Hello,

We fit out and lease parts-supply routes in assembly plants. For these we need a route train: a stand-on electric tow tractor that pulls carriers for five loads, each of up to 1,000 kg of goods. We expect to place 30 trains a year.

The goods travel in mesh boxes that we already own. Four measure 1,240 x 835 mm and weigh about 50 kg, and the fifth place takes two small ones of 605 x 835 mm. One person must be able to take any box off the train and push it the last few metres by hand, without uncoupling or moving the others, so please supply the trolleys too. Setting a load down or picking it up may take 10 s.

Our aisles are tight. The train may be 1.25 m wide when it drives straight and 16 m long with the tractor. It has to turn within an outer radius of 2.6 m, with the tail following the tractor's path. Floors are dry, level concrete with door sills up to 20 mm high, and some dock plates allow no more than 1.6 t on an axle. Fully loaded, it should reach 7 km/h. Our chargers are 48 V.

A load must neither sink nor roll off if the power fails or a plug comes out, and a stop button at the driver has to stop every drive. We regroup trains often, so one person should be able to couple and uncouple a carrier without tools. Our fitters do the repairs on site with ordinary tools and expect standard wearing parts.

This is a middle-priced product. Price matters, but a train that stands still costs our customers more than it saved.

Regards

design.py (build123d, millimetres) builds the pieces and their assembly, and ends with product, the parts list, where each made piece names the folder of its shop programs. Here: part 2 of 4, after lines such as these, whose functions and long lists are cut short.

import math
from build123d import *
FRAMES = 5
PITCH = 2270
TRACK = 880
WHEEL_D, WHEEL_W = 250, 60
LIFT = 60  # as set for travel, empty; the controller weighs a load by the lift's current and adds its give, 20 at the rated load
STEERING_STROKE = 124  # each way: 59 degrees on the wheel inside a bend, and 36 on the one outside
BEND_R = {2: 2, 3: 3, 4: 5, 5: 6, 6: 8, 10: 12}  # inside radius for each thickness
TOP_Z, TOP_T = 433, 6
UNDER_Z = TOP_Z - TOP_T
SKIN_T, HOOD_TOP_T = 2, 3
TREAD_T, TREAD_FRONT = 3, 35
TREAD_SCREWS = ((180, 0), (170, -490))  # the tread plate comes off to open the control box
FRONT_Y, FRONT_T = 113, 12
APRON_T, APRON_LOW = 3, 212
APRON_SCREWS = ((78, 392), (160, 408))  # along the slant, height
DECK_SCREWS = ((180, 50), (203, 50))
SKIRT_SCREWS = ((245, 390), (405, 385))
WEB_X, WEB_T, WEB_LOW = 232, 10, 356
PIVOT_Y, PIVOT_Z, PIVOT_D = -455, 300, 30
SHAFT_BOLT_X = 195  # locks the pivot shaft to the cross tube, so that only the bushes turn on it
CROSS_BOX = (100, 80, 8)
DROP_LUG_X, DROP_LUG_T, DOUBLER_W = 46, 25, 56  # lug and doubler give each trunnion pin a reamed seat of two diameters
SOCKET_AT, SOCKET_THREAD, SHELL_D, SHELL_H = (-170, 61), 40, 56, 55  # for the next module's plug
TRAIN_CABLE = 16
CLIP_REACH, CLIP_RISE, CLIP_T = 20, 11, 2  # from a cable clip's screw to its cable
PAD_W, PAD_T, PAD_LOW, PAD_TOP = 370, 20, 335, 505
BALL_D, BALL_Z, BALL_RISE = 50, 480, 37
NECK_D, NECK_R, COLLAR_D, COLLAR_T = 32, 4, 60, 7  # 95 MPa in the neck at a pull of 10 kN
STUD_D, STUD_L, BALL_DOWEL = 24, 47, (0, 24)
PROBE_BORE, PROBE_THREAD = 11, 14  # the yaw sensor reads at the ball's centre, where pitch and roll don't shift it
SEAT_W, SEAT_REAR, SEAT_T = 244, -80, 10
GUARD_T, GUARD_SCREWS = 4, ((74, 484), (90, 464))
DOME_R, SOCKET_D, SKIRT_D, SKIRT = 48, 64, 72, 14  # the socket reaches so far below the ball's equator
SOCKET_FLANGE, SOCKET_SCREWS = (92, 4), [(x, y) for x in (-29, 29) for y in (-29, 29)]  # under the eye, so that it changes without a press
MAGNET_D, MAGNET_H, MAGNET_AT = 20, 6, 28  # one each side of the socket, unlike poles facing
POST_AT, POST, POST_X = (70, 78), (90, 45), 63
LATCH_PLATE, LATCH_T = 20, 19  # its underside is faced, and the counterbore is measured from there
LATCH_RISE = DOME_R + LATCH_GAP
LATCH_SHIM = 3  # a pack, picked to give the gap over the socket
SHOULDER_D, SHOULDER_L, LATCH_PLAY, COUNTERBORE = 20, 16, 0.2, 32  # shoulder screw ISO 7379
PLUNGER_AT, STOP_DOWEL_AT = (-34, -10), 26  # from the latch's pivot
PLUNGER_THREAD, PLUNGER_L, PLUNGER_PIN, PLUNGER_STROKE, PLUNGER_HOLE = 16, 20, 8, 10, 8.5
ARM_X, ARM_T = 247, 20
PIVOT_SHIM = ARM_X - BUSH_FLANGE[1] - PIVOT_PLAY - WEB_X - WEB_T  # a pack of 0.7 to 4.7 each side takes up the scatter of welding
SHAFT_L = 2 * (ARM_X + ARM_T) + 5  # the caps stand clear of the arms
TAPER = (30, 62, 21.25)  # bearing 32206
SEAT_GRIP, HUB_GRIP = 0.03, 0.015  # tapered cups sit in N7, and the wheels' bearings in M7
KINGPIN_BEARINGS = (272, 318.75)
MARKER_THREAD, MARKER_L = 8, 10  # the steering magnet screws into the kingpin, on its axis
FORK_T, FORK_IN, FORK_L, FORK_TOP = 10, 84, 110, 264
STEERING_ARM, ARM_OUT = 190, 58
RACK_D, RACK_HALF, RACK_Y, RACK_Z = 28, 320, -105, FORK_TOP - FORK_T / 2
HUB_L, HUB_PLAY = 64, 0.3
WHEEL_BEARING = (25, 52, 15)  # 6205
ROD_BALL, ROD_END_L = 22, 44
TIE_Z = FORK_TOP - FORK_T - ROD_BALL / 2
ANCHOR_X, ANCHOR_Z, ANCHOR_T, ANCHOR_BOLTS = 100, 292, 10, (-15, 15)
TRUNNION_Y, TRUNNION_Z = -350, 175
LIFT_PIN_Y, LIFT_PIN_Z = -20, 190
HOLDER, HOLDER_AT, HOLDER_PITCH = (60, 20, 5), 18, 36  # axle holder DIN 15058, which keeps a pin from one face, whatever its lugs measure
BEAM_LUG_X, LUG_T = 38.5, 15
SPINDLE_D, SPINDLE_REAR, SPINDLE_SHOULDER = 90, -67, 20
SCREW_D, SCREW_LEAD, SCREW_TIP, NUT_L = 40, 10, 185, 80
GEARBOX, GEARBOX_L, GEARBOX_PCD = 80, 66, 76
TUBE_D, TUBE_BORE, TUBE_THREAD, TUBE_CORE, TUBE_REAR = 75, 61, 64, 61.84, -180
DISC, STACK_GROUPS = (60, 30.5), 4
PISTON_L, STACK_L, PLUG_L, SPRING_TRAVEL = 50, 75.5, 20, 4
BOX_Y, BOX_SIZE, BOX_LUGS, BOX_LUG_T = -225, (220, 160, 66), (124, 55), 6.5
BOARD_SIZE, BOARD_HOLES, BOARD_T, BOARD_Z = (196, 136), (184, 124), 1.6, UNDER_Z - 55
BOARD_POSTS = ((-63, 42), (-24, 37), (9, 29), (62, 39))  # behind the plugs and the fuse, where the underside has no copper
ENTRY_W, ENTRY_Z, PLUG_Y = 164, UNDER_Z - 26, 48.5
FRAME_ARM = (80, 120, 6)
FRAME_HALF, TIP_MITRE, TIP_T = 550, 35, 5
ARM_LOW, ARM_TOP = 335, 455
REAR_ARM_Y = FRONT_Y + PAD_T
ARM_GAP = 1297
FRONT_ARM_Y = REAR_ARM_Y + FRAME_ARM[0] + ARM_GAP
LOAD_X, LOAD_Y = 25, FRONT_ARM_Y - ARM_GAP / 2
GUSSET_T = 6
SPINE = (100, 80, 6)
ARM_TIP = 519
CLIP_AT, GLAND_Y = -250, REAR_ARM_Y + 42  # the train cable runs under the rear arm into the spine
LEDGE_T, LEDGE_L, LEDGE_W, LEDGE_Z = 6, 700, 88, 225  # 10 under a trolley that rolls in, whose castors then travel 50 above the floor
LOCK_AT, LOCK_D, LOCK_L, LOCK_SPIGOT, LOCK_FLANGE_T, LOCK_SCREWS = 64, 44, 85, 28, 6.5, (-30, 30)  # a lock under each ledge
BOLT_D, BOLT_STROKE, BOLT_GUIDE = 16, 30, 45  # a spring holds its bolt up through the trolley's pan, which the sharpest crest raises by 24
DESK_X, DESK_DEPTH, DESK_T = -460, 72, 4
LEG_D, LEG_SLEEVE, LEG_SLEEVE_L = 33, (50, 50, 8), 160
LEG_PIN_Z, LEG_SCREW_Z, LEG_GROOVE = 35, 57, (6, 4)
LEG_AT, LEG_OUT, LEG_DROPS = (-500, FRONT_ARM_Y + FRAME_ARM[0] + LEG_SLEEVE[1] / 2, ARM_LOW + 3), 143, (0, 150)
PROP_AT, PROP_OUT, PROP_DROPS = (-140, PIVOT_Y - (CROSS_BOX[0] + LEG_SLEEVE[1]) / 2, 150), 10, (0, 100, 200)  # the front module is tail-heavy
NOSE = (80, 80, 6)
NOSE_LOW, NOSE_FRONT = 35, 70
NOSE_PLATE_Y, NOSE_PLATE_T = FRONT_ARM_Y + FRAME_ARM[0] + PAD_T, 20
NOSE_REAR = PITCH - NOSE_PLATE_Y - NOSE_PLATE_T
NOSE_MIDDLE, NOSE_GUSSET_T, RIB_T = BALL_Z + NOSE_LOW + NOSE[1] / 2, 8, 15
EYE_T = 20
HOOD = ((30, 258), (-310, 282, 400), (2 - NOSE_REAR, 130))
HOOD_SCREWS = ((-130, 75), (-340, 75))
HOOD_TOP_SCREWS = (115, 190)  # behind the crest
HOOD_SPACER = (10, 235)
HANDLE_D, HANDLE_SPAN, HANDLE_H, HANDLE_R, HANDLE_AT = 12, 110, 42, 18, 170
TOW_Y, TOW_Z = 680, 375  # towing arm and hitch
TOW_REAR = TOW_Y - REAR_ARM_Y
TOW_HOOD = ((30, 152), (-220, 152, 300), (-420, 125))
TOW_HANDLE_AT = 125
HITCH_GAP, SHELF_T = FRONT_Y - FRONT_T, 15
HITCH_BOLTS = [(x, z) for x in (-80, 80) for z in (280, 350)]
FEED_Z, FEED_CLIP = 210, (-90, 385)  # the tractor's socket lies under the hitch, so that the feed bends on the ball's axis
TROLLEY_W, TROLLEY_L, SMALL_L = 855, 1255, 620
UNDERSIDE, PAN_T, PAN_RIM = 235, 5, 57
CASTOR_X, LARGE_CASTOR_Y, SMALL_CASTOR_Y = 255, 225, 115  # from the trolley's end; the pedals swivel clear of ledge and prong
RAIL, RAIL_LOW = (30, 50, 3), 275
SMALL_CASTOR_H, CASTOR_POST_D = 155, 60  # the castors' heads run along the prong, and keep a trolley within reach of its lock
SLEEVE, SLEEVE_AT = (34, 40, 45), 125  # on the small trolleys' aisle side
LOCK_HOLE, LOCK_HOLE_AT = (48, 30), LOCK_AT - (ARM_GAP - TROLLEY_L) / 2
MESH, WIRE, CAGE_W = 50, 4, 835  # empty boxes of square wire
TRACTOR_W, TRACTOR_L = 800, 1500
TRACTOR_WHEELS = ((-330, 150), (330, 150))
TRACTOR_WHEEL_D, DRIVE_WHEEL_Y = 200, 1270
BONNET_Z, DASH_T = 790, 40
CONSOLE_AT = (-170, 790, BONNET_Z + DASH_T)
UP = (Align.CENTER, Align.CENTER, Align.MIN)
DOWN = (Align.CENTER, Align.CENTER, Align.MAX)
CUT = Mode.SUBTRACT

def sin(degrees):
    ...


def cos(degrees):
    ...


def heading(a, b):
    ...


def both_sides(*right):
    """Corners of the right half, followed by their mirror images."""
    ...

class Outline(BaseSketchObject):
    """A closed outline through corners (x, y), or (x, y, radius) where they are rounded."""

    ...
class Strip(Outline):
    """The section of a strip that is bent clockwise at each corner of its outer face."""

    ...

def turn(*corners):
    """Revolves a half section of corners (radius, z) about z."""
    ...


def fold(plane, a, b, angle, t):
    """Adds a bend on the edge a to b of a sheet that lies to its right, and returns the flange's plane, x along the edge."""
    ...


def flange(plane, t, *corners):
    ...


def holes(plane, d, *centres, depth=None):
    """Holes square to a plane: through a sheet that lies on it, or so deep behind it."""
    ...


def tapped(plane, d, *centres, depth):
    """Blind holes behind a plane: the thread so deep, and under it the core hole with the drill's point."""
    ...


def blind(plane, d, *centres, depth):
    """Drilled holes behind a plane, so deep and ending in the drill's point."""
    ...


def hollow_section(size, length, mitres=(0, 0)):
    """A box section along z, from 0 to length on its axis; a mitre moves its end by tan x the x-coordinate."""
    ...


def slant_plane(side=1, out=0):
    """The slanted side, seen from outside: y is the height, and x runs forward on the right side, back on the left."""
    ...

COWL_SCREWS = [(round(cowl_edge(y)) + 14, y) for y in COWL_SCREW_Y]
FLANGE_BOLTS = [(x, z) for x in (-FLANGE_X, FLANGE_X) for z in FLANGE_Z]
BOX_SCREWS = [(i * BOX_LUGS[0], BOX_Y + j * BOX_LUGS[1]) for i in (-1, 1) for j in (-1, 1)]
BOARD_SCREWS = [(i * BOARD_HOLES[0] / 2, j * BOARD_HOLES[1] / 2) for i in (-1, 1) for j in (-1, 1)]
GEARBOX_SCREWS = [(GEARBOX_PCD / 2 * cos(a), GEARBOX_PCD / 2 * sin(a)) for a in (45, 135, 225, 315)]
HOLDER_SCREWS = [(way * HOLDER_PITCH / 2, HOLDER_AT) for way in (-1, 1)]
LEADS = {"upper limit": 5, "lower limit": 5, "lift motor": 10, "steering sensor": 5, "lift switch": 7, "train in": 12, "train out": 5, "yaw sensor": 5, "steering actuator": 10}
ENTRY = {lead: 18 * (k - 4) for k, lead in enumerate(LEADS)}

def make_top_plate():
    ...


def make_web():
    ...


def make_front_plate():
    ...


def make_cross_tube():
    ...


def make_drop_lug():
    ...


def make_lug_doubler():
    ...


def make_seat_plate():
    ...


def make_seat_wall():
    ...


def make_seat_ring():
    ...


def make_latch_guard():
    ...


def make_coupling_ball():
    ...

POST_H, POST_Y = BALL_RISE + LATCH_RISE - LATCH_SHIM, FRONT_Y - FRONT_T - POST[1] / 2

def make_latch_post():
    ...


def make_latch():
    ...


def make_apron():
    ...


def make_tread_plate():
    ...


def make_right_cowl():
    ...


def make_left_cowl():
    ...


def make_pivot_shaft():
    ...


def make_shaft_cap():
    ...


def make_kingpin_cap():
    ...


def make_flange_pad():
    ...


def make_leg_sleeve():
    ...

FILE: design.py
def drop_leg(out, drops):
    """A leg that stands out of its sleeve so far, with a hole for the plunger at each drop and a groove for the stop screw."""
    r, (width, depth), travel = LEG_D / 2, LEG_GROOVE, drops[-1]
    top = out + LEG_SCREW_Z + travel + 15
    with BuildPart() as part:
        turn((0, 0), (r - 1, 0), (r, 1), (r, top - 1), (r - 1, top), (0, top))
        blind(Plane.YZ.offset(r), PLUNGER_HOLE, *[(0, out + LEG_PIN_Z + drop) for drop in drops], depth=11)
        with BuildSketch(Plane.XZ.offset(-r)), Locations((0, out + LEG_SCREW_Z + travel / 2)):
            SlotOverall(travel + 5, width, rotation=90)
        extrude(amount=depth, mode=CUT)
    return part.part


def make_support_leg():
    with BuildPart() as part:
        add(drop_leg(LEG_OUT, LEG_DROPS))
        tapped(Plane((0, 0, 0), z_dir=(0, 0, -1)), 12, (0, 0), depth=22)
    return part.part


def make_tail_prop():
    return drop_leg(PROP_OUT, PROP_DROPS)


# Nose and towing arm

def make_nose_plate():
    with BuildPart() as part:
        with BuildSketch():
            Outline(*both_sides((PAD_W / 2, PAD_LOW + 15, 12), (PAD_W / 2, 525, 20), (70, NOSE_MIDDLE + 50, 12)))
            with Locations(*FLANGE_BOLTS):
                Circle(8.75, mode=CUT)
            with Locations((0, NOSE_MIDDLE)):
                Circle(12.5, mode=CUT)  # for a cable gland M25
        extrude(amount=NOSE_PLATE_T)
    return part.part


def hooded_beam(rear):
    with BuildPart() as part:
        add(hollow_section(NOSE, rear - NOSE_FRONT))
        holes(Plane.YZ.offset(NOSE[0] / 2), 6, *[(0, -y - NOSE_FRONT) for y, _ in HOOD_SCREWS], depth=NOSE[0])
    return part.part


def make_nose_beam():
    return hooded_beam(NOSE_REAR)


def make_tow_beam():
    return hooded_beam(TOW_REAR)


def make_nose_gusset():
    with BuildPart() as part:
        with BuildSketch():
            Outline(*both_sides((135, 0), (135, 20, 10), (48, 140, 10)))
        extrude(amount=NOSE_GUSSET_T)
    return part.part


def make_nose_rib():
    with BuildPart() as part:
        with BuildSketch():
            Outline((0, 0), (0, -66), (10, -66), (80, -10), (80, 0))
        extrude(amount=RIB_T)
    return part.part


def make_tow_bracket():
    with BuildPart() as part:
        with BuildSketch(Plane.XZ):
            Strip(6, *both_sides((-115, PAD_LOW + 5), (-115, TOW_Z + NOSE_LOW)))
        extrude(amount=-270)
        holes(Plane.XY.offset(TOW_Z + NOSE_LOW), 6, (FEED_CLIP[0], FEED_CLIP[1] - REAR_ARM_Y))
    return part.part


def make_coupling_eye():
    with BuildPart() as part:
        with BuildSketch():
            Outline(*both_sides((48, 48, 46), (48, -50, 60), (28, -95, 60), (28, -210, 8)))
            Circle(SOCKET_D / 2, mode=CUT)
            with Locations(*SOCKET_SCREWS):
                Circle(2.5, mode=CUT)
        extrude(amount=EYE_T)
    return part.part


def make_ball_socket():
    cup, out, skirt, low = BALL_D / 2 + 0.05, SOCKET_D / 2 - 0.02, SKIRT_D / 2, NOSE_LOW - EYE_T
    rim, under = SOCKET_FLANGE[0] / 2, low - SOCKET_FLANGE[1]
    on = lambda radius, r: (r, math.sqrt(radius**2 - r**2))
    with BuildPart() as part:
        with BuildSketch(Plane.XZ):
            with BuildLine():
                Polyline((cup, 0), (cup, 4 - SKIRT), (cup + 4, -SKIRT), (skirt - 1, -SKIRT), (skirt, 1 - SKIRT), (skirt, under), (rim, under), (rim, low), (out, low), on(DOME_R, out))
                RadiusArc(on(DOME_R, out), (0, DOME_R), -DOME_R)
                Polyline((0, DOME_R), (0, 27), (9, 27), on(cup, 9))  # grease pocket
                RadiusArc(on(cup, 9), (cup, 0), cup)
            make_face()
        revolve(axis=Axis.Z)
        for way in (1, -1):
            holes(Plane((way * skirt, 0, 0), z_dir=(way, 0, 0)), MAGNET_D + 0.2, (0, 0), depth=skirt - MAGNET_AT)
        holes(Plane.XY.offset(low), 5.5, *SOCKET_SCREWS, depth=SOCKET_FLANGE[1])
    return part.part


def hood_side(profile, *rear):
    front = profile[0][0]
    with BuildPart() as part:
        with BuildSketch():
            Outline(*profile, *rear, (-NOSE_FRONT, 50, 4), (-NOSE_FRONT, 112, 10), (front, 112, 8))
            with Locations(*HOOD_SCREWS):
                Circle(3.3, mode=CUT)
        extrude(amount=SKIN_T)
    return part.part


def hood_plane(profile, at):
    """The top of a profile's first slope, so far behind its start."""
    way = heading(*profile[:2])
    return Plane((0, profile[0][0] + at * cos(way), profile[0][1] + at * sin(way)), (1, 0, 0), (0, sin(way), -cos(way)))


def hood_top(profile, handle_at):
    with BuildPart() as part:
        with BuildSketch(Plane.YZ):
            Strip(HOOD_TOP_T, *reversed(profile))
        extrude(amount=NOSE[0] / 2, both=True)
        holes(hood_plane(profile, handle_at), 6.6, (0, -HANDLE_SPAN / 2), (0, HANDLE_SPAN / 2))
    return part.part


def make_hood_side():
    with BuildPart() as part:
        add(hood_side(HOOD, (HOOD[-1][0], 90, 4), (-390, 90, 6), (-390, 50, 4)))
        holes(Plane.XY, 6.6, HOOD_SPACER)
    return part.part


def make_hood_top():
    with BuildPart() as part:
        add(hood_top(HOOD, HANDLE_AT))
        for at in HOOD_TOP_SCREWS:
            holes(hood_plane(HOOD[1:], at), 6, (0, 0))
    return part.part


def make_tow_hood_side():
    return hood_side(TOW_HOOD, (TOW_HOOD[-1][0], 50, 4))


def make_tow_hood_top():
    return hood_top(TOW_HOOD, TOW_HANDLE_AT)


def make_handle():
    half = HANDLE_SPAN / 2
    with BuildPart() as part:
        with BuildLine(Plane.YZ):
            FilletPolyline((-half, 0), (-half, HANDLE_H), (half, HANDLE_H), (half, 0), radius=HANDLE_R)
        with BuildSketch(), Locations((0, -half)):
            Circle(HANDLE_D / 2)
        sweep()
        tapped(Plane((0, 0, 0), z_dir=(0, 0, -1), x_dir=(1, 0, 0)), 6, (0, -half), (0, half), depth=12)
    return part.part


SHELF_Z = TOW_Z + LIFT - BALL_RISE - SHELF_T


def make_hitch_plate():
    with BuildPart() as part:
        with BuildSketch():
            Outline(*both_sides((120, 250, 12), (120, 440, 12)))
            with Locations(*HITCH_BOLTS):
                Circle(6.75, mode=CUT)
        extrude(amount=FRONT_T)
    return part.part


def make_hitch_shelf():
    with BuildPart() as part:
        with BuildSketch():
            Outline(*both_sides((114, HITCH_GAP), (114, 40, 20), (40, -50, 30)))
            Circle(STUD_D / 2 + 0.5, mode=CUT)
            with Locations(BALL_DOWEL):
                Circle(3.1, mode=CUT)
        extrude(amount=SHELF_T)
    return part.part


def make_hitch_rib():
    with BuildPart() as part:
        with BuildSketch():
            Outline((HITCH_GAP, SHELF_Z), (HITCH_GAP, 260), (HITCH_GAP - 20, 260, 8), (45, SHELF_Z - 45, 40), (-10, SHELF_Z - 20, 8), (-10, SHELF_Z))
        extrude(amount=8)
    return part.part


# Trolleys

def trolley_pan(castor_y):
    t, r, wide, rail = PAN_T, BEND_R[PAN_T], castor_y + PAN_RIM, RAIL_LOW - UNDERSIDE
    half, edge, inner, high, low = TROLLEY_W / 2 - r - t, r + t, TROLLEY_W / 2 - t - RAIL[0], rail + 100, rail + 42
    with BuildPart() as part:
        with BuildSketch():
            Outline(*both_sides((half - t, edge), (half - t, edge + t), (half, edge + t), (half, 108), (inner, wide - 10), (inner, wide)))
            with Locations((0, LOCK_HOLE_AT)):
                SlotOverall(*LOCK_HOLE, rotation=90, mode=CUT)
            with Locations((-CASTOR_X, castor_y), (CASTOR_X, castor_y)):
                Circle(8.75, mode=CUT)
        extrude(amount=t)
        width = 2 * (half - t)
        ear = [(0, 0), (0, t), (-t - r + 0.3, t), (-t - r + 0.3, high, 3), (50, high, 15), (75, low, 15)]
        flange(fold(Plane.XY, (half - t, edge), (t - half, edge), 90, t), t, *ear, *[(width - u, *c) for u, *c in reversed(ear)])
        flange(fold(Plane.XY, (-inner, wide), (inner, wide), 90, t), t, (0, 0), (2 * inner, 0), (2 * inner, rail + 24), (0, rail + 24))  # carries the castors to the rails
        length = 100 - edge - t
        ear = [(0, 0), (0, t), (-t - r + 0.3, t), (-t - r + 0.3, high, 3), (length - 10, high, 25), (length, low, 30), (length, 0)]
        flange(fold(Plane.XY, (-half, edge + t), (-half, 100), 90, t), t, *ear)
        flange(fold(Plane.XY, (half, 100), (half, edge + t), 90, t), t, *[(length - u, *c) for u, *c in ear])
        holes(Plane.YZ.offset(TROLLEY_W / 2), 30, (48, rail + 78), depth=TROLLEY_W)
    return part.part


def make_large_trolley_pan():
    return trolley_pan(LARGE_CASTOR_Y)


def make_small_trolley_pan():
    return trolley_pan(SMALL_CASTOR_Y)


def make_long_rail():
    return hollow_section(RAIL, TROLLEY_L - 2 * PAN_T)


def make_short_rail():
    return hollow_section(RAIL, SMALL_L - 2 * PAN_T)


def make_castor_post():
    with BuildPart() as part:
        Cylinder(CASTOR_POST_D / 2, UNDERSIDE - SMALL_CASTOR_H, align=UP)
        Hole(8.5)
    return part.part


def make_trolley_sleeve():
    return ring(*SLEEVE)


# Standard parts

def ring(bore, out, length, z=0):
    with BuildPart() as part:
        turn((bore / 2, z), (out / 2, z), (out / 2, z + length), (bore / 2, z + length))
    return part.part


def hexagon(af, z, length, mode=Mode.ADD):
    with BuildSketch(Plane.XY.offset(z)) as section:
        RegularPolygon(af / 2, 6, major_radius=False)
    extrude(section.sketch, length, mode=mode)


HEXAGONS = {8: (13, 5.3), 10: (16, 6.4, 8.4, 11.4), 12: (18, 7.5, 10.8, 14.4), 16: (24, 10, 14.8, 19.6), 24: (36, 15, 21.5, 28.7)}  # across flats, head, nut, with its insert


def make_hex_bolt(d, length):
    with BuildPart() as part:
        hexagon(HEXAGONS[d][0], 0, HEXAGONS[d][1])
        Cylinder(d / 2, length, align=DOWN)
    return part.part


def make_lock_nut(d):
    af, _, high, top = HEXAGONS[d]
    with BuildPart() as part:
        hexagon(af, 0, high)
        turn((0, high), (0.47 * af, high), (0.4 * af, top), (0, top))
        Hole(d / 2)
    return part.part


def make_jam_nut(d):
    with BuildPart() as part:
        hexagon(HEXAGONS[d][0], 0, d / 2)
        Hole(d / 2)
    return part.part


def make_dowel(d, length):
    with BuildPart() as part:
        Cylinder(d / 2, length, align=UP)
        chamfer(part.edges().filter_by(GeomType.CIRCLE), d / 10)
    return part.part


def make_shoulder_screw():
    r = SHOULDER_D / 2 - 0.02
    with BuildPart() as part:
        turn((0, -22), (8, -22), (8, 0), (r, 0), (r, SHOULDER_L), (15, SHOULDER_L), (15, SHOULDER_L + 13), (14, SHOULDER_L + 14), (0, SHOULDER_L + 14))
        hexagon(10, SHOULDER_L + 6, 8, CUT)
    return part.part


def make_socket_screw(d, length, head, high, key, crown=1.0):
    with BuildPart() as part:
        turn((0, -length), (d / 2, -length), (d / 2, 0), (head / 2, 0), (head / 2, 0.15 * high), (0.45 * head * max(crown, 0.95), 0.45 * high) if crown < 1 else (head / 2, 0.9 * high),
             (0.45 * head * crown, high), (0, high))
        hexagon(key, high / 2, high, CUT)
    return part.part


def make_button_screw(d, length):
    head, key = {4: (7.6, 2.5), 5: (9.5, 3), 6: (10.5, 4), 8: (14, 5)}[d]
    return make_socket_screw(d, length, head, 0.55 * d, key, 0.6)


def make_countersunk_screw(d, length, key):
    with BuildPart() as part:
        turn((0, -length), (d / 2, -length), (d / 2, -0.62 * d), (1.12 * d, 0), (0, 0))
        hexagon(key, -0.4 * d, d, CUT)
    return part.part


def make_eye_bolt():
    with BuildPart() as part:
        turn((0, -17), (5, -17), (5, 0), (12.5, 0), (12.5, 4), (7, 9), (0, 9))
        with Locations((0, 0, 24)):
            Torus(17.5, 5, rotation=(90, 0, 0))
    return part.part


def make_axle_holder():
    with BuildPart() as part:
        with BuildSketch():
            with Locations((0, HOLDER_AT)):
                Rectangle(*HOLDER[:2])
            with Locations(*HOLDER_SCREWS):
                Circle(4.5, mode=CUT)
        extrude(amount=HOLDER[2])
    return part.part


def make_cable_clip():
    """Its screw goes down through the origin, and the cable runs along x."""
    with BuildPart() as part:
        with BuildSketch(Plane.YZ):
            Outline((-8, 0), (CLIP_REACH, 0), (CLIP_REACH, CLIP_T), (-8, CLIP_T))
            with Locations((CLIP_REACH, CLIP_RISE)):
                Circle(CLIP_RISE)
                Circle(TRAIN_CABLE / 2, mode=CUT)
        extrude(amount=7.5, both=True)
        holes(Plane.XY.offset(CLIP_T), 6.4, (0, 0), depth=CLIP_T)
    return part.part


def make_hood_spacer():
    half = NOSE[0] / 2
    with BuildPart() as part:
        hexagon(10, -half, NOSE[0])
        for way in (1, -1):
            holes(Plane((0, 0, way * half), z_dir=(0, 0, way)), 6, (0, 0), depth=12)
    return part.part


def make_bearing_cone():
    bore, _, width = TAPER
    with BuildPart() as part:
        turn((bore / 2, 0), (20, 0), (25, width), (bore / 2, width))
    return part.part


def make_bearing_cup():
    _, out, width = TAPER
    with BuildPart() as part:
        turn((20.02, 0), (out / 2, 0), (out / 2, 17), (24.02, 17))
    return part.part


def make_shaft_nut(out, high):
    with BuildPart() as part:
        turn((15, 0), (19, 0), (out / 2, 2), (out / 2, high - 2), (19, high), (15, high))
        with PolarLocations(out / 2, 4):
            Box(4, 5, 2 * high, mode=CUT)
    return part.part


def make_set_screw():
    with BuildPart() as part:
        turn((0, -5), (1.9, -5), (2.5, -4.4), (2.5, 0), (0, 0))
        hexagon(2.5, -2, 2, CUT)
    return part.part


def make_gland():
    with BuildPart() as part:
        hexagon(29, 0, 5)
        turn((0, -10), (12.5, -10), (12.5, 5), (14.5, 5), (14.5, 20), (11, 25), (0, 25))
        Hole(TRAIN_CABLE / 2)
    return part.part


def make_magnet():
    with BuildPart() as part:
        Cylinder(MAGNET_D / 2, MAGNET_H, align=UP)
    return part.part


def make_steering_magnet():
    with BuildPart() as part:
        hexagon(17, 0, MAGNET_H)
        Cylinder(MARKER_THREAD / 2, MARKER_L, align=DOWN)
    return part.part


# Bought units

def make_trolley_lock():
    """Hangs under a ledge, whose top is z = 0."""
    r, spigot, end = LOCK_D / 2, LOCK_SPIGOT / 2, -LEDGE_T - LOCK_L
    with BuildPart() as part:
        turn((0, end), (r, end, 3), (r, -LEDGE_T), (spigot, -LEDGE_T), (spigot, -1), (spigot - 0.5, -0.5), (0, -0.5))
        with BuildSketch(Plane.XY.offset(-LEDGE_T)):
            RectangleRounded(2 * LOCK_SCREWS[1] + 16, LOCK_D + 2, 8)
            with Locations(*[(x, 0) for x in LOCK_SCREWS]):
                Circle(3.3, mode=CUT)
        extrude(amount=-LOCK_FLANGE_T)
        holes(Plane.XY, BOLT_D + 0.1, (0, 0), depth=BOLT_GUIDE + BOLT_STROKE)
    return part.part


def make_lock_bolt():
    r = BOLT_D / 2
    with BuildPart() as part:
        turn((0, -BOLT_GUIDE), (r, -BOLT_GUIDE), (r, BOLT_STROKE - 2), (r - 2, BOLT_STROKE), (0, BOLT_STROKE))
    return part.part


def make_plunger():
    with BuildPart() as part:
        hexagon(19, 0, 6)
        turn((0, -PLUNGER_L), (PLUNGER_THREAD / 2, -PLUNGER_L), (PLUNGER_THREAD / 2, 6), (7, 6), (7, 12), (0, 12))
        Hole(PLUNGER_PIN / 2 + 0.03)
    return part.part


def make_plunger_knob():
    r, tip = PLUNGER_PIN / 2, -PLUNGER_L - PLUNGER_STROKE
    with BuildPart() as part:
        turn((0, tip), (r - 0.5, tip), (r, tip + 0.5), (r, 12), (9, 12), (9, 20), (14, 24), (14, 32, 4), (0, 32))
    return part.part


def make_yaw_sensor():
    r, end, thread = PROBE_BORE / 2 - 0.1, -BALL_RISE - STUD_L, PROBE_THREAD - 2
    with BuildPart() as part:
        hexagon(14, end - 8, 8)
        turn((0, end), (6, end), (6, end + thread), (r, end + thread), (r, 0), (0, 0))
    return part.part


def make_tyre():
    r, w = WHEEL_D / 2, WHEEL_W / 2
    edge = math.sqrt(r**2 - (w - 2) ** 2)
    with BuildPart() as part:
        with BuildSketch(Plane.XZ):
            with BuildLine():
                Polyline((edge, w - 2), (edge - 3, w), (92, w), (92, -w), (edge - 3, -w), (edge, 2 - w))
                ThreePointArc((edge, 2 - w), (r, 0), (edge, w - 2))
            make_face()
        revolve(axis=Axis.Z)
    return part.part


def make_wheel_centre():
    seat, w, hub = (WHEEL_BEARING[1] - HUB_GRIP) / 2, WHEEL_W / 2, HUB_L / 2
    half = [(22, hub - WHEEL_BEARING[2]), (seat, hub - WHEEL_BEARING[2]), (seat, hub), (35, hub), (38, 5, 6), (81, 5, 6), (84, w), (92, w)]
    with BuildPart() as part:
        turn(*half, *[(r, -z, *c) for r, z, *c in reversed(half)])
    return part.part


def make_rod_ball():
    with BuildPart() as part:
        Sphere(11.1)
        Cylinder(9, ROD_BALL)
        Hole(6)
    return part.part


def make_rod_end():
    with BuildPart() as part:
        Cylinder(16, 12)
        with Locations(Plane.YZ.offset(12)):
            Cylinder(5.9, 14, align=UP)
        with Locations(Plane.YZ.offset(26)):
            Cylinder(6, ROD_END_L - 6, align=UP)
        Sphere(11.15, mode=CUT)
    return part.part


STEERING_MOTOR, STEERING_MOTOR_END = (-60, 21), 170
ACTUATOR_L = 320
ACTUATOR_HOLES = [side * ANCHOR_X + x for side in (-1, 1) for x in ANCHOR_BOLTS]


def make_steering_actuator():
    foot = ANCHOR_Z - RACK_Z
    with BuildPart() as part:
        Cylinder(24, ACTUATOR_L, rotation=(0, 90, 0))
        with Locations((-ANCHOR_X, 0, 0), (ANCHOR_X, 0, 0)):
            Box(56, 36, foot, align=UP)
        with BuildSketch(Plane.YZ.offset(-60)):
            Outline((-93, -12, 25), (23, -22, 18), (23, 53, 18), (-93, 53, 25))
        extrude(amount=40)
        with Locations(Plane.YZ.offset(-20)), Locations(STEERING_MOTOR):
            Cylinder(30, 135, align=UP)  # motor
            Cylinder(26, STEERING_MOTOR_END + 20, align=UP)  # brake and encoder
        Cylinder(RACK_D / 2 + 0.05, ACTUATOR_L, rotation=(0, 90, 0), mode=CUT)
        holes(Plane.XY.offset(foot), 10, *[(x, 0) for x in ACTUATOR_HOLES], depth=17)
    return part.part


def make_steering_rod():
    stop, collar = ACTUATOR_L / 2 + STEERING_STROKE, 6
    with BuildPart() as part:
        Cylinder(RACK_D / 2, 2 * (stop + collar), rotation=(0, 90, 0))
        with Locations((-stop - collar / 2, 0, 0), (stop + collar / 2, 0, 0)):
            Cylinder(RACK_D / 2 + 3, collar, rotation=(0, 90, 0))  # end stops
        with BuildSketch():
            SlotCenterToCenter(2 * RACK_HALF, RACK_D - 2)
            with Locations((-RACK_HALF, 0), (RACK_HALF, 0)):
                Circle(6.1, mode=CUT)
        extrude(amount=FORK_T / 2, both=True)
    return part.part


def make_steering_sensor():
    with BuildPart() as part:
        add(make_kingpin_cap())
        with Locations((0, 0, 19)):
            Cylinder(19, 12, align=UP)
    return part.part


LIMIT_SWITCH_X, LIMIT_SWITCH_L = 2 - ARM_X, 55


def make_barrel_sensor(d, length, nut_at):
    with BuildPart() as part:
        Cylinder(d / 2, length, align=UP)
        hexagon(d + 5, nut_at, 4)  # lock nut
    return part.part


def make_train_socket():
    r = SOCKET_THREAD / 2
    with BuildPart() as part:
        turn((0, -22), (r, -22), (r, 0), (25, 0), (25, 4), (r, 4), (r, 20), (0, 20))
    return part.part


def make_terminal_shell():
    r = SOCKET_THREAD / 2
    with BuildPart() as part:
        turn((r, 0), (SHELL_D / 2, 0), (SHELL_D / 2, -SHELL_H, 4), (0, -SHELL_H), (0, -18), (r, -18))
    return part.part


def make_train_plug(high):
    r = SOCKET_THREAD / 2
    with BuildPart() as part:
        turn((r, 6), (r + 4, 6), (r + 4, 26), (r, 28), (r, high - 4), (r - 5, high), (0, high), (0, 20), (r, 20))
    return part.part


SPINE_CABLE = 30  # off the spine's middle, to pass the leg


def make_tube_plug(grommet):
    w, h, wall = SPINE
    with BuildPart() as part:
        with BuildSketch():
            RectangleRounded(w, h, 2 * wall)
        extrude(amount=3)
        with BuildSketch():
            RectangleRounded(w - 2 * wall + 0.08, h - 2 * wall + 0.08, wall + 0.04)  # its ribs
            RectangleRounded(w - 3 * wall, h - 3 * wall, wall / 2, mode=CUT)
        extrude(amount=-15)
        if grommet:
            holes(Plane.XY, TRAIN_CABLE, (SPINE_CABLE, 0))
    return part.part


SCREW_END = SPINDLE_REAR - 50
BEARING_END = SPINDLE_SHOULDER + TAPER[2]


def flatted_end(mode):
    with BuildSketch(Plane.XY.offset(SCREW_END)) as section:
        Circle(11)
        Rectangle(18, 24, mode=Mode.INTERSECT)
    extrude(section.sketch, SPINDLE_REAR + 1 - SCREW_END, mode=mode)


def make_ball_screw():
    with BuildPart() as part:
        turn((0, SPINDLE_REAR + 1), (TAPER[0] / 2, SPINDLE_REAR + 1), (TAPER[0] / 2, BEARING_END), (SCREW_D / 2, BEARING_END), (SCREW_D / 2, SCREW_TIP), (0, SCREW_TIP))
        flatted_end(Mode.ADD)
    return part.part


def make_ball_nut():
    with BuildPart() as part:
        turn((SCREW_D / 2 + 0.05, -NUT_L), (34, -NUT_L), (34, 0), (TUBE_THREAD / 2, 0), (TUBE_THREAD / 2, PLUG_L), (SCREW_D / 2 + 0.05, PLUG_L))
    return part.part


def make_lift_gearbox():
    with BuildPart() as part:
        with BuildSketch(Plane.XY.offset(SPINDLE_REAR)):
            RectangleRounded(GEARBOX, GEARBOX, 12)
            with Locations(*GEARBOX_SCREWS):
                Circle(3.3, mode=CUT)
        extrude(amount=-GEARBOX_L)
        with Locations((0, 0, SPINDLE_REAR)):
            Cylinder(TAPER[1] / 2 - 0.04, 2.5, align=UP)
        holes(Plane.XY.offset(SPINDLE_REAR + 3), 35, (0, 0), depth=SPINDLE_REAR + 8 - SCREW_END)
    return part.part


def make_gearbox_output():
    with BuildPart() as part:
        with Locations((0, 0, SCREW_END)):
            Cylinder(17.5, SPINDLE_REAR + 1 - SCREW_END, align=UP)
        flatted_end(CUT)
    return part.part


def make_lift_motor():
    with BuildPart() as part:
        turn((0, 0), (28, 0), (28, 45), (32, 45), (32, 165), (29, 165), (29, 205), (22, 205), (22, 225, 4), (0, 225))  # planet stages, motor, brake, encoder
    return part.part


def make_spring_stack():
    out, bore = (d / 2 for d in DISC)
    with BuildPart() as part:
        step = STACK_L / STACK_GROUPS
        turn((bore, 0), (bore, STACK_L), *[(out - 2 * (k % 2), STACK_L - k * step / 2) for k in range(2 * STACK_GROUPS + 1)])
    return part.part


def make_control_box():
    w, d, h = BOX_SIZE
    with BuildPart() as part:
        with BuildSketch():
            RectangleRounded(w, d, 8)
        extrude(amount=-h)
        with BuildSketch():
            RectangleRounded(2 * BOX_LUGS[0] + 20, d - 24, 8)
            with Locations(*[(x, y - BOX_Y) for x, y in BOX_SCREWS]):
                Circle(3.3, mode=CUT)
        extrude(amount=-BOX_LUG_T)
        with BuildSketch():
            RectangleRounded(w - 6, d - 6, 5)
        extrude(amount=3 - h, mode=CUT)
        with BuildSketch(Plane.XY.offset(3 - h)), Locations(*BOARD_SCREWS):
            Circle(4.5)
            Circle(2, mode=CUT)
        extrude(amount=BOARD_Z - UNDER_Z + h - 3)
        with Locations(*[(x, y, 3 - h) for x, y in BOARD_POSTS]):
            Cylinder(3.5, BOARD_Z - UNDER_Z + h - 3, align=UP)
        with Locations((0, d / 2, ENTRY_Z - UNDER_Z)):
            Box(ENTRY_W, 12, 22, mode=CUT)
    return part.part


def make_box_lid():
    with BuildPart() as part:
        with BuildSketch():
            RectangleRounded(*BOX_SIZE[:2], 8)
        extrude(amount=TOP_T - 1)
    return part.part


def make_cable_entry():
    with BuildPart() as part:
        with BuildSketch():
            RectangleRounded(ENTRY_W + 12, 32, 5)
        extrude(amount=8)
        Box(ENTRY_W + 0.1, 22.1, 6, align=DOWN)
        for lead, d in LEADS.items():
            holes(Plane.XY.offset(8), d, (ENTRY[lead], 0), depth=14)
    return part.part


def make_lift_switch():
    with BuildPart() as part:
        turn((0, -38), (10, -38), (10, -12), (11, -12), (11, 0), (27, 0), (27, 6), (22, 10), (20, 24, 3), (0, 24))
        with Locations((0, 0, 24)):
            Box(38, 9, 8, align=UP)
    return part.part


def castor_fork(wheel, width, height, trail, d, stem=0):
    """A swivel castor's head and fork, hanging from z = 0, with a tapped hole or a threaded stem."""
    axle, head, half = wheel / 2 - height, 0.24 * wheel + 4, width / 2 + 2
    with BuildPart() as part:
        Cylinder(head, 18, align=DOWN)
        with BuildSketch(Plane.YZ):
            Outline((head * 0.8, -18), (-head, -18), (-trail - 16, axle - 16, 12), (-trail + 12, axle - 16, 12))
        extrude(amount=half + 3, both=True)
        with Locations((0, 0, -21)):
            Box(2 * half, 2 * wheel, height, align=DOWN, mode=CUT)
        with Locations((0, -trail, axle)):
            Cylinder(0.05 * wheel, 2 * half + 16, rotation=(0, 90, 0))
        if stem:
            Cylinder(d / 2, stem, align=UP)
        else:
            holes(Plane.XY, d, (0, 0), depth=21)
            with Locations((0, 6 - head, -19)):
                Box(width, trail + 0.45 * wheel - head + 6, 4, align=(Align.CENTER, Align.MAX, Align.CENTER))  # brake pedal
    return part.part


def castor_wheel(wheel, width):
    r, w = wheel / 2, width / 2
    half = [(0.05 * wheel, w + 2), (0.13 * wheel, w + 2), (0.15 * wheel, w / 2), (0.76 * r, w / 2), (0.8 * r, w), (r, w, w / 3)]
    with BuildPart() as part:
        turn(*half, *[(x, -z, *c) for x, z, *c in reversed(half)])
    return part.part


LARGE_CASTOR, SMALL_CASTOR, SUPPORT_CASTOR = (200, 50, UNDERSIDE, 55), (125, 38, SMALL_CASTOR_H, 40), (80, 30, 105, 30)

def mesh_box(length, post, ear):
    """A half-height mesh box on its feet: corner posts, floor, rim and four walls of welded wire."""
    floor, rim, high, rows = 90, 415, 450, 6
    with BuildPart() as part:
        with BuildSketch(), GridLocations(CAGE_W - post, length - post, 2, 2):
            RectangleRounded(post, post, 6)
        extrude(amount=high + ear)
        with BuildSketch(Plane.XY.offset(20)):
            Rectangle(CAGE_W - 12, length - 12)
        extrude(amount=high + ear, mode=CUT)
        for z, depth, wall in ((floor, 40, 8), (rim, high - rim, 6), (high - 5, 5, 30), (floor, 5, 0)):
            with BuildSketch(Plane.XY.offset(z)):
                Rectangle(CAGE_W - 4, length - 4)
                if wall:
                    Rectangle(CAGE_W - 4 - 2 * wall, length - 4 - 2 * wall, mode=CUT)
            extrude(amount=depth)
    walls = []
    for plane, span, across in ((Plane.XZ, CAGE_W, length), (Plane.YZ, length, CAGE_W)):
        count = (span - 2 * post) // MESH
        step, rise = (span - 2 * post) / count, (rim - floor - 40) / rows
        openings = [at * Wire.make_rect(step - WIRE, rise - WIRE) for at in GridLocations(step, rise, count, rows)]
        wall = Pos(0, (floor + 40 + rim) / 2) * Face(Wire.make_rect(span - 20, rim - floor - 30), openings)
        walls += [Solid.extrude(plane.offset(way * (across / 2 - 5) - WIRE / 2) * wall, plane.z_dir * WIRE) for way in (1, -1)]
    return part.part.fuse(*walls)


def make_large_mesh_box():
    return mesh_box(TROLLEY_L - 15, 50, 0)


def make_small_mesh_box():
    return mesh_box(SMALL_L - 15, 70, 45)


def make_tractor_body():
    half = TRACTOR_W / 2
    with BuildPart() as part:
        with BuildSketch(Plane.XY.offset(45)):
            Outline(*both_sides((half, 0, 50), (half, TRACTOR_L, 180)))
        extrude(amount=95)
        with BuildSketch(Plane.XY.offset(45)):
            Outline(*both_sides((half, 0, 50), (half, 290, 20)))
        extrude(amount=210)
        with BuildSketch(Plane.XZ):
            Outline(*both_sides((335, 250), (320, 870, 50), (120, 945, 300)))
        extrude(amount=-190)  # back rest
        with BuildSketch(Plane.XZ), Locations((0, 620)):
            RectangleRounded(440, 200, 40)
        extrude(amount=-30, mode=CUT)
        with BuildSketch(Plane.XY.offset(140)):
            Outline(*both_sides((half, 800), (half, TRACTOR_L, 180)))
        extrude(amount=BONNET_Z - 140)  # battery and drive compartment
        with Locations((-half, 980, BONNET_Z - 80), (half, 980, BONNET_Z - 80)):
            Box(30, 220, 50, mode=CUT)  # grips of the battery doors
        for x, y in TRACTOR_WHEELS:
            with Locations((x, y, 0)):
                Box(76, TRACTOR_WHEEL_D + 20, TRACTOR_WHEEL_D + 12, align=UP, mode=CUT)
            with Locations((x, y, TRACTOR_WHEEL_D / 2)):
                Cylinder(15, 80, rotation=(0, 90, 0))
        with Locations((0, DRIVE_WHEEL_Y, 0)):
            Cylinder(160, 330, align=UP, mode=CUT)
            Cylinder(60, 400, align=UP, mode=CUT)
        holes(Plane.XZ, 12, *HITCH_BOLTS, depth=25)
    return part.part


def make_tractor_dash():
    half = TRACTOR_W / 2
    with BuildPart() as part:
        with BuildSketch(Plane.XY.offset(140)):
            Outline(*both_sides((half - 5, 690, 30), (half - 5, 800)))
        extrude(amount=BONNET_Z - 140)
        with BuildSketch(Plane.XY.offset(BONNET_Z)):
            Outline(*both_sides((half - 5, 690, 30), (half - 5, TRACTOR_L - 10, 175)))
        extrude(amount=DASH_T)
        with BuildSketch(Plane.YZ):
            Outline((760, BONNET_Z + DASH_T), (940, BONNET_Z + DASH_T), (800, 1080, 20), (690, 1060, 20))
        extrude(amount=60, both=True)  # tiller
        with Locations((0, 730, 1045)):
            Cylinder(17, 420, rotation=(0, 90, 0))
        with Locations((0, 490, 140)):
            Box(TRACTOR_W - 40, 400, 10, align=UP)  # mat
    return part.part


def make_tractor_lamp():
    with BuildPart() as part:
        turn((0, 0), (22, 0), (22, 12, 8), (0, 12))
    return part.part


def make_tractor_wheel():
    with BuildPart() as part:
        turn((15, -37), (40, -37), (45, -30), (TRACTOR_WHEEL_D / 2, -30, 8), (TRACTOR_WHEEL_D / 2, 30, 8), (45, 30), (40, 37), (15, 37))
    return part.part


def make_drive_unit():
    with BuildPart() as part:
        with Locations((0, 0, 300)):
            Cylinder(60, 100, align=UP)
        with Locations((0, 0, 215)):
            Cylinder(110, 115, align=UP)
        with Locations((0, 0, 60)):
            Box(150, 120, 155, align=UP)
            Box(76, 120, 155, align=UP, mode=CUT)
        with Locations((0, 0, TRACTOR_WHEEL_D / 2)):
            Cylinder(15, 80, rotation=(0, 90, 0))
    return part.part


def make_console():
    with BuildPart() as part:
        with BuildSketch(Plane.YZ):
            Outline((-55, 0), (55, 0), (55, 110, 8), (-55, 60, 8))
        extrude(amount=90, both=True)
        with Locations(Pos(-55, 0, 85) * Rot(24, 0, 0)):
            Cylinder(20, 25, align=UP)  # stop button
    return part.part


def make_tractor_socket():
    with BuildPart() as part:
        turn((0, 0), (35, 0), (35, 6), (24, 6), (24, 45), (14, 60), (0, 60))
    return part.part


# Where the bodies stand

def swing_angle(lift):
    """How far the swing frame turns down to lift the chassis so far."""
    forward, down = -PIVOT_Y, PIVOT_Z - WHEEL_D / 2
    return math.degrees(math.asin((down + lift) / math.hypot(forward, down)) - math.atan2(down, forward))


def swung(lift):
    return Pos(0, PIVOT_Y, PIVOT_Z) * Rot(-swing_angle(lift), 0, 0) * Pos(0, -PIVOT_Y, -PIVOT_Z)


def spindle_line(lift):
    """From the trunnions to the lift pin."""
    return (swung(lift) * Pos(0, LIFT_PIN_Y, LIFT_PIN_Z)).position - Vector(0, TRUNNION_Y, TRUNNION_Z)


MODULES, LOADS, SIDES, BAY_ENDS = range(FRAMES + 1), range(1, FRAMES + 1), {"left": -1, "right": 1}, {"rear": -1, "front": 1}
ALONG_X, ALONG_Y, BACK, OVER, ABOUT = Rot(0, 90, 0), Rot(-90, 0, 0), Rot(90, 0, 0), Rot(180, 0, 0), Rot(0, 0, 180)
UPRIGHT = Plane.YZ.location  # a plate drawn in y and z
TIE_LINE = ((RACK_HALF, RACK_Y), (TRACK / 2 + ARM_OUT, -STEERING_ARM))
TIE_SPAN = math.dist(*TIE_LINE)

chassis = {f"chassis {k}": Pos(0, (FRAMES - k) * PITCH, LIFT) for k in MODULES}
front = {"chassis 0": chassis["chassis 0"]}
frames = {f"chassis {k}": chassis[f"chassis {k}"] for k in LOADS}
last = dict(list(frames.items())[-1:])
towing = dict(list(chassis.items())[:-1])
tow = {"chassis 0": chassis["chassis 0"] * Pos(0, TOW_Y, TOW_Z)}
noses = {body: at * Pos(0, PITCH, BALL_Z) for body, at in frames.items()}
heads = tow | noses
hitch = {"tractor": tow["chassis 0"]}
balls = hitch | {body: at * Pos(0, 0, BALL_Z) for body, at in chassis.items()}
latches = {f"latch {k}": at * Pos(*POST_AT, LATCH_RISE) for k, at in enumerate(balls.values())}
latch_pins = {body.replace("latch", "latch pin"): at * Pos(*PLUNGER_AT, LATCH_T) for body, at in latches.items()}
sleeves = {body: at * (Pos(*PROP_AT) * ABOUT if body in front else Pos(*LEG_AT) * Rot(0, 0, 90)) for body, at in chassis.items()}
prop = {"leg 0": sleeves["chassis 0"] * Pos(0, 0, -PROP_OUT)}
legs = {f"leg {k}": sleeves[f"chassis {k}"] * Pos(0, 0, -LEG_OUT) for k in LOADS}
LEG_PLUNGER = Pos(LEG_D / 2 + 1 + PLUNGER_L, 0, LEG_PIN_Z) * ALONG_X
leg_pins = {f"leg pin {k}": sleeves[f"chassis {k}"] * LEG_PLUNGER for k in MODULES}
tractor = {"tractor": Pos(0, FRAMES * PITCH + TOW_Y + HITCH_GAP + FRONT_T, 0)}
drive_unit = {"drive unit": tractor["tractor"] * Pos(0, DRIVE_WHEEL_Y, 0)}
tractor_wheels = {f"tractor wheel {name}": tractor["tractor"] * Pos(x, y, TRACTOR_WHEEL_D / 2) * ALONG_X
                  for name, (x, y) in zip((*SIDES, "front"), (*TRACTOR_WHEELS, (0, DRIVE_WHEEL_Y)))}
swings = {f"swing {k}": chassis[f"chassis {k}"] * swung(LIFT) for k in MODULES}
forks = {f"fork {k} {name}": swings[f"swing {k}"] * Pos(side * TRACK / 2, 0, 0) for k in MODULES for name, side in SIDES.items()}
left_forks, right_forks = ({body: at for body, at in forks.items() if body.endswith(name)} for name in SIDES)
axles = {body: at * Pos(0, 0, WHEEL_D / 2) * Rot(0, 90 * SIDES[body.split()[-1]], 0) for body, at in forks.items()}
wheels = {body.replace("fork", "wheel"): at for body, at in axles.items()}
tie_rods = {f"tie rod {k} {name}": swings[f"swing {k}"] * Pos(side * RACK_HALF, RACK_Y, TIE_Z) * Rot(0, 0, 90 - side * (90 - heading(*TIE_LINE))) * Pos(TIE_SPAN / 2)
            for k in MODULES for name, side in SIDES.items()}
push_rods = {f"push rod {k}": swings[f"swing {k}"] * Pos(0, RACK_Y, RACK_Z) for k in MODULES}
LINE = spindle_line(LIFT)
spindles = {f"spindle {k}": chassis[f"chassis {k}"] * Pos(0, TRUNNION_Y, TRUNNION_Z) * Rot(heading((0, 0), (LINE.Y, LINE.Z)), 0, 0) * ALONG_Y for k in MODULES}
screws = {f"screw {k}": spindles[f"spindle {k}"] for k in MODULES}
tubes = {f"tube {k}": spindles[f"spindle {k}"] * Pos(0, 0, LINE.length) for k in MODULES}
pistons = {f"piston {k}": tubes[f"tube {k}"] for k in MODULES}
ON_LEDGES = Pos(LOAD_X, LOAD_Y, LEDGE_Z - UNDERSIDE)
large = {f"trolley {k}": chassis[f"chassis {k}"] * ON_LEDGES for k in LOADS[:-1]}
small = {f"trolley {FRAMES} {name}": chassis[f"chassis {FRAMES}"] * ON_LEDGES * Pos(0, way * (TROLLEY_L - SMALL_L) / 2) for name, way in BAY_ENDS.items()}
LOCKS = {name: Pos(LOAD_X, LOAD_Y + way * (ARM_GAP / 2 - LOCK_AT), LEDGE_Z) for name, way in BAY_ENDS.items()}
bolts = {f"lock {k} {name}": chassis[f"chassis {k}"] * at for k in LOADS for name, at in LOCKS.items()}

COPIES, BODIES = {}, {}


def fitted(name, piece, stations, *places):
    """A copy of the piece at each of the places, on each of the bodies in stations."""
    copies = []
    for body, station in stations.items():
        for place in places or [Pos()]:
            COPIES.setdefault(name, []).append((body, f"{name}-{len(COPIES[name]) + 1}"))
            BODIES.setdefault(body, []).append(COPIES[name][-1][1])
            copies.append(station * place * piece)
    return copies


def of(body, *names):
    return [copy for name in names for owner, copy in COPIES[name] if owner == body]


def plates(x, t):
    """A plate drawn in y and z on each side, its inner face x from the middle."""
    return Pos(-x - t) * UPRIGHT, Pos(x) * UPRIGHT


def outward(x, y=0, z=0):
    """A round piece on each side, its z pointing away from the middle."""
    return [Pos(side * x, y, z) * Rot(0, 90 * side, 0) for side in (-1, 1)]


def pin_faces(x, y, z):
    """Where a slotted pin leaves its lug on each side: z points outward, and y up to the axle holder."""
    return [place * Rot(0, 0, 90 * side) for place, side in zip(outward(x, y, z), (-1, 1))]


def on_sides(spots, out):
    return [slant_plane(side, out).location * Pos(side * s, z) for side in (-1, 1) for s, z in spots]


def each(places, inner):
    return [a * b for a in places for b in inner]


if __name__ == "__main__":
    KINGPINS = [Pos(side * TRACK / 2, 0, 0) for side in (-1, 1)]
    ENDS = [Pos(0, LOAD_Y) * way * Pos(0, -ARM_GAP / 2) for way in (Pos(), ABOUT)]  # the arms' inner faces, y toward the load
    LEDGES = [Pos(LOAD_X) * end for end in ENDS]
    ARMS = [Pos(GUSSET_T - FRAME_HALF, y + FRAME_ARM[0] / 2, ARM_LOW + FRAME_ARM[1] / 2) * Plane(x_dir=(0, way, 0), z_dir=(1, 0, 0), origin=(0, 0, 0)).location
            for y, way in ((REAR_ARM_Y, -1), (FRONT_ARM_Y, 1))]
    DESK_AT = Pos(DESK_X, REAR_ARM_Y + FRAME_ARM[0] - 3, ARM_TOP) * BACK
    pans = lambda length: [way * Pos(0, -length / 2, UNDERSIDE) for way in (Pos(), ABOUT)]
    LARGE_CASTORS, SMALL_CASTORS = ([Pos(x, way * y, UNDERSIDE) * Rot(0, 0, 90) for way in (-1, 1) for x in (-CASTOR_X, CASTOR_X)]
                                    for y in (TROLLEY_L / 2 - LARGE_CASTOR_Y, SMALL_L / 2 - SMALL_CASTOR_Y))  # trailing toward the aisle, as they were pushed in
    rails = lambda length: [Pos(x * (TROLLEY_W / 2 - PAN_T - RAIL[0] / 2), PAN_T - length / 2, RAIL_LOW + RAIL[1] / 2) * ALONG_Y for x in (-1, 1)]
    hub = lambda castor: Pos(0, -castor[3], castor[0] / 2 - castor[2]) * ALONG_X
    UNDER_POST = Pos(0, 0, SMALL_CASTOR_H - UNDERSIDE)
    TRAILING = Rot(0, 0, -90)
    TIPS = each(ARMS, [Pos(0, 0, ARM_TIP + FRAME_HALF - GUSSET_T) * Rot(0, -TIP_MITRE, 0)])
    TRUNNIONS, LIFT_PIN_AT = pin_faces(DROP_LUG_X + 2 * DROP_LUG_T, TRUNNION_Y, TRUNNION_Z), pin_faces(BEAM_LUG_X + LUG_T, LIFT_PIN_Y, LIFT_PIN_Z)[1]
    ON_HOLDER = [Pos(x, y, HOLDER[2]) for x, y in HOLDER_SCREWS]
    clips = {body: at * (Pos(*FEED_CLIP, TOW_Z + NOSE_LOW - 6) * Rot(0, 0, 90) if body in front else Pos(CLIP_AT, GLAND_Y - CLIP_REACH, ARM_LOW) * ABOUT) * OVER for body, at in chassis.items()}
    HANDLES = [hood_plane(TOW_HOOD, TOW_HANDLE_AT).location, hood_plane(HOOD, HANDLE_AT).location]
    HANDLE_SCREWS = [Pos(0, way * HANDLE_SPAN / 2, -HOOD_TOP_T) * OVER for way in (-1, 1)]
    BEAM_AT = Pos(0, -NOSE_FRONT, NOSE_LOW + NOSE[1] / 2) * BACK
    HUB_BEARINGS = [Pos(0, 0, z) for z in (-HUB_L / 2, HUB_L / 2 - WHEEL_BEARING[2])]
    THRUST_BEARINGS = [Pos(0, 0, -SPINDLE_SHOULDER) * OVER, Pos(0, 0, SPINDLE_SHOULDER)]
    STEERING_BEARINGS = [Pos(0, 0, KINGPIN_BEARINGS[0] + TAPER[2]) * OVER, Pos(0, 0, KINGPIN_BEARINGS[1])]
    ROD_ENDS = [way * Pos(-TIE_SPAN / 2) for way in (Pos(), ABOUT)]
    RACK_ENDS = [Pos(side * RACK_HALF, 0, -RACK_Z) for side in (-1, 1)]
    arm_ends = {body: at * Pos(SIDES[body.split()[-1]] * ARM_OUT, -STEERING_ARM) for body, at in forks.items()}
    SOCKET = Pos(*SOCKET_AT, TOP_Z)
    NOSE_BOLTS = [Pos(x, NOSE_PLATE_Y + NOSE_PLATE_T, z) * ALONG_Y for x, z in FLANGE_BOLTS]
    BOX_AT, BOARD_AT = Pos(0, BOX_Y, UNDER_Z), Pos(0, BOX_Y, BOARD_Z)

    cone, cup, holder, m8 = make_bearing_cone(), make_bearing_cup(), make_axle_holder(), make_hex_bolt(8, 16)
    m6, long_m6, pad = make_button_screw(6, 10), make_button_screw(6, 12), make_flange_pad()
    handle, rod_ball, m12_nut, m12_bolt = make_handle(), make_rod_ball(), make_lock_nut(12), make_hex_bolt(12, 50)
    plunger, knob, sleeve, m4 = make_plunger(), make_plunger_knob(), make_leg_sleeve(), make_countersunk_screw(4, 8, 2.5)

    assembly = Compound(children=[
        *fitted("Tractor body", make_tractor_body(), tractor),  # Tractor body
        *fitted("Tractor dash", make_tractor_dash(), tractor),  # Tractor dash
        *fitted("Tractor lamp", make_tractor_lamp(), tractor, *[Pos(x, 0, 770) * BACK for x in (-200, 200)]),  # Tractor lamp
        *fitted("Tractor drive unit", make_drive_unit(), drive_unit),  # Tractor drive unit
        *fitted("Tractor wheel", make_tractor_wheel(), tractor_wheels),  # Tractor wheel
        *fitted("Console", make_console(), tractor, Pos(*CONSOLE_AT)),  # Console
        *fitted("Tractor socket", make_tractor_socket(), tractor, Pos(0, 0, FEED_Z) * BACK),  # Tractor socket
        *fitted("Hitch plate", make_hitch_plate(), tractor, BACK),  # Hitch plate
        *fitted("Hitch bolt", make_hex_bolt(12, 30), tractor, *[Pos(x, -FRONT_T, z) * BACK for x, z in HITCH_BOLTS]),  # Hitch bolt
        *fitted("Hitch shelf", make_hitch_shelf(), hitch, Pos(0, 0, -BALL_RISE - SHELF_T)),  # Hitch shelf
        *fitted("Hitch rib", make_hitch_rib(), hitch, *each([Pos(0, 0, -TOW_Z - LIFT)], plates(36, 8))),  # Hitch rib

        *fitted("Top plate", make_top_plate(), chassis),  # Top plate
        *fitted("Web", make_web(), chassis, *plates(WEB_X, WEB_T)),  # Web
        *fitted("Front plate", make_front_plate(), chassis, Pos(0, FRONT_Y) * BACK),  # Front plate
        *fitted("Cross tube", make_cross_tube(), chassis, Pos(-WEB_X, PIVOT_Y, PIVOT_Z) * UPRIGHT),  # Cross tube
        *fitted("Drop lug", make_drop_lug(), chassis, *plates(DROP_LUG_X, DROP_LUG_T)),  # Drop lug
        *fitted("Lug doubler", make_lug_doubler(), chassis, *each(TRUNNIONS, [Pos(0, 0, -DROP_LUG_T)])),  # Lug doubler
        *fitted("Seat plate", make_seat_plate(), chassis, Pos(0, 0, TOP_Z)),  # Seat plate
        *fitted("Seat wall", make_seat_wall(), chassis, Pos(0, 0, TOP_Z + SEAT_T)),  # Seat wall
        *fitted("Seat ring", make_seat_ring(), chassis, Pos(0, 0, TOP_Z + SEAT_T)),  # Seat ring
        *fitted("Latch guard", make_latch_guard(), chassis, Pos(SEAT_W / 2) * UPRIGHT),  # Latch guard
        *fitted("Guard screw", m6, chassis, *[Pos(SEAT_W / 2 + GUARD_T, y, z) * ALONG_X for y, z in GUARD_SCREWS]),  # Guard screw
        *fitted("Deck screw", make_socket_screw(8, 10, 13, 8, 6), chassis, *[Pos(x, y, TOP_Z) for x, y in DECK_SCREWS]),  # Deck screw
        *fitted("Latch post", make_latch_post(), balls, Pos(POST_X, POST_Y, -BALL_RISE)),  # Latch post
        *fitted("Coupling ball", make_coupling_ball(), balls),  # Coupling ball
        *fitted("Ball dowel", make_dowel(6, 16), balls, Pos(*BALL_DOWEL, COLLAR_T - BALL_RISE - 16)),  # Ball dowel
        *fitted("Yaw sensor", make_yaw_sensor(), balls),  # Yaw sensor
        *fitted("Ball stud nut", make_lock_nut(STUD_D), {body: at * Pos(0, 0, -BALL_RISE - (SHELF_T if body in hitch else SEAT_T + TOP_T)) for body, at in balls.items()}, OVER),  # Ball stud nut
        *fitted("Latch shim", ring(16.5, 40, LATCH_SHIM), balls, Pos(*POST_AT, LATCH_RISE - LATCH_SHIM)),  # Latch shim
        *fitted("Stop dowel", make_dowel(8, 32), balls, Pos(POST_AT[0] + STOP_DOWEL_AT, POST_AT[1], POST_H - BALL_RISE - 15)),  # Stop dowel
        *fitted("Latch", make_latch(), latches),  # Latch
        *fitted("Latch plunger", plunger, latches, Pos(*PLUNGER_AT, LATCH_T)),  # Latch plunger
        *fitted("Latch knob", knob, latch_pins),  # Latch knob
        *fitted("Latch bolt", make_shoulder_screw(), balls, Pos(*POST_AT, LATCH_RISE)),  # Latch bolt
        *fitted("Apron", make_apron(), chassis),  # Apron
        *fitted("Apron screw", m6, chassis, *on_sides(APRON_SCREWS, APRON_T)),  # Apron screw
        *fitted("Tread plate", make_tread_plate(), chassis, Pos(0, 0, TOP_Z)),  # Tread plate
        *fitted("Tread screw", m4, chassis, *[Pos(x, y, TOP_Z + TREAD_T) for x, y in both_sides(*TREAD_SCREWS)]),  # Tread screw
        *fitted("Left cowl", make_left_cowl(), chassis),  # Left cowl
        *fitted("Right cowl", make_right_cowl(), chassis),  # Right cowl
        *fitted("Cowl screw", m6, chassis, *[Pos(x, y, TOP_Z + SKIN_T) for x, y in both_sides(*COWL_SCREWS)]),  # Cowl screw
        *fitted("Skirt screw", m6, chassis, *on_sides(SKIRT_SCREWS, SKIN_T)),  # Skirt screw
        *fitted("Pivot shaft", make_pivot_shaft(), chassis, Pos(0, PIVOT_Y, PIVOT_Z) * ALONG_X),  # Pivot shaft
        *fitted("Pivot shim", ring(PIVOT_D + 0.1, 42, PIVOT_SHIM), chassis, *outward(WEB_X + WEB_T, PIVOT_Y, PIVOT_Z)),  # Pivot shim
        *fitted("Shaft bolt", make_hex_bolt(10, 100), chassis, Pos(SHAFT_BOLT_X, PIVOT_Y, PIVOT_Z - CROSS_BOX[1] / 2) * OVER),  # Shaft bolt
        *fitted("Shaft nut", make_lock_nut(10), chassis, Pos(SHAFT_BOLT_X, PIVOT_Y, PIVOT_Z + CROSS_BOX[1] / 2)),  # Shaft nut
        *fitted("Shaft cap", make_shaft_cap(), chassis, *outward(SHAFT_L / 2, PIVOT_Y, PIVOT_Z)),  # Shaft cap
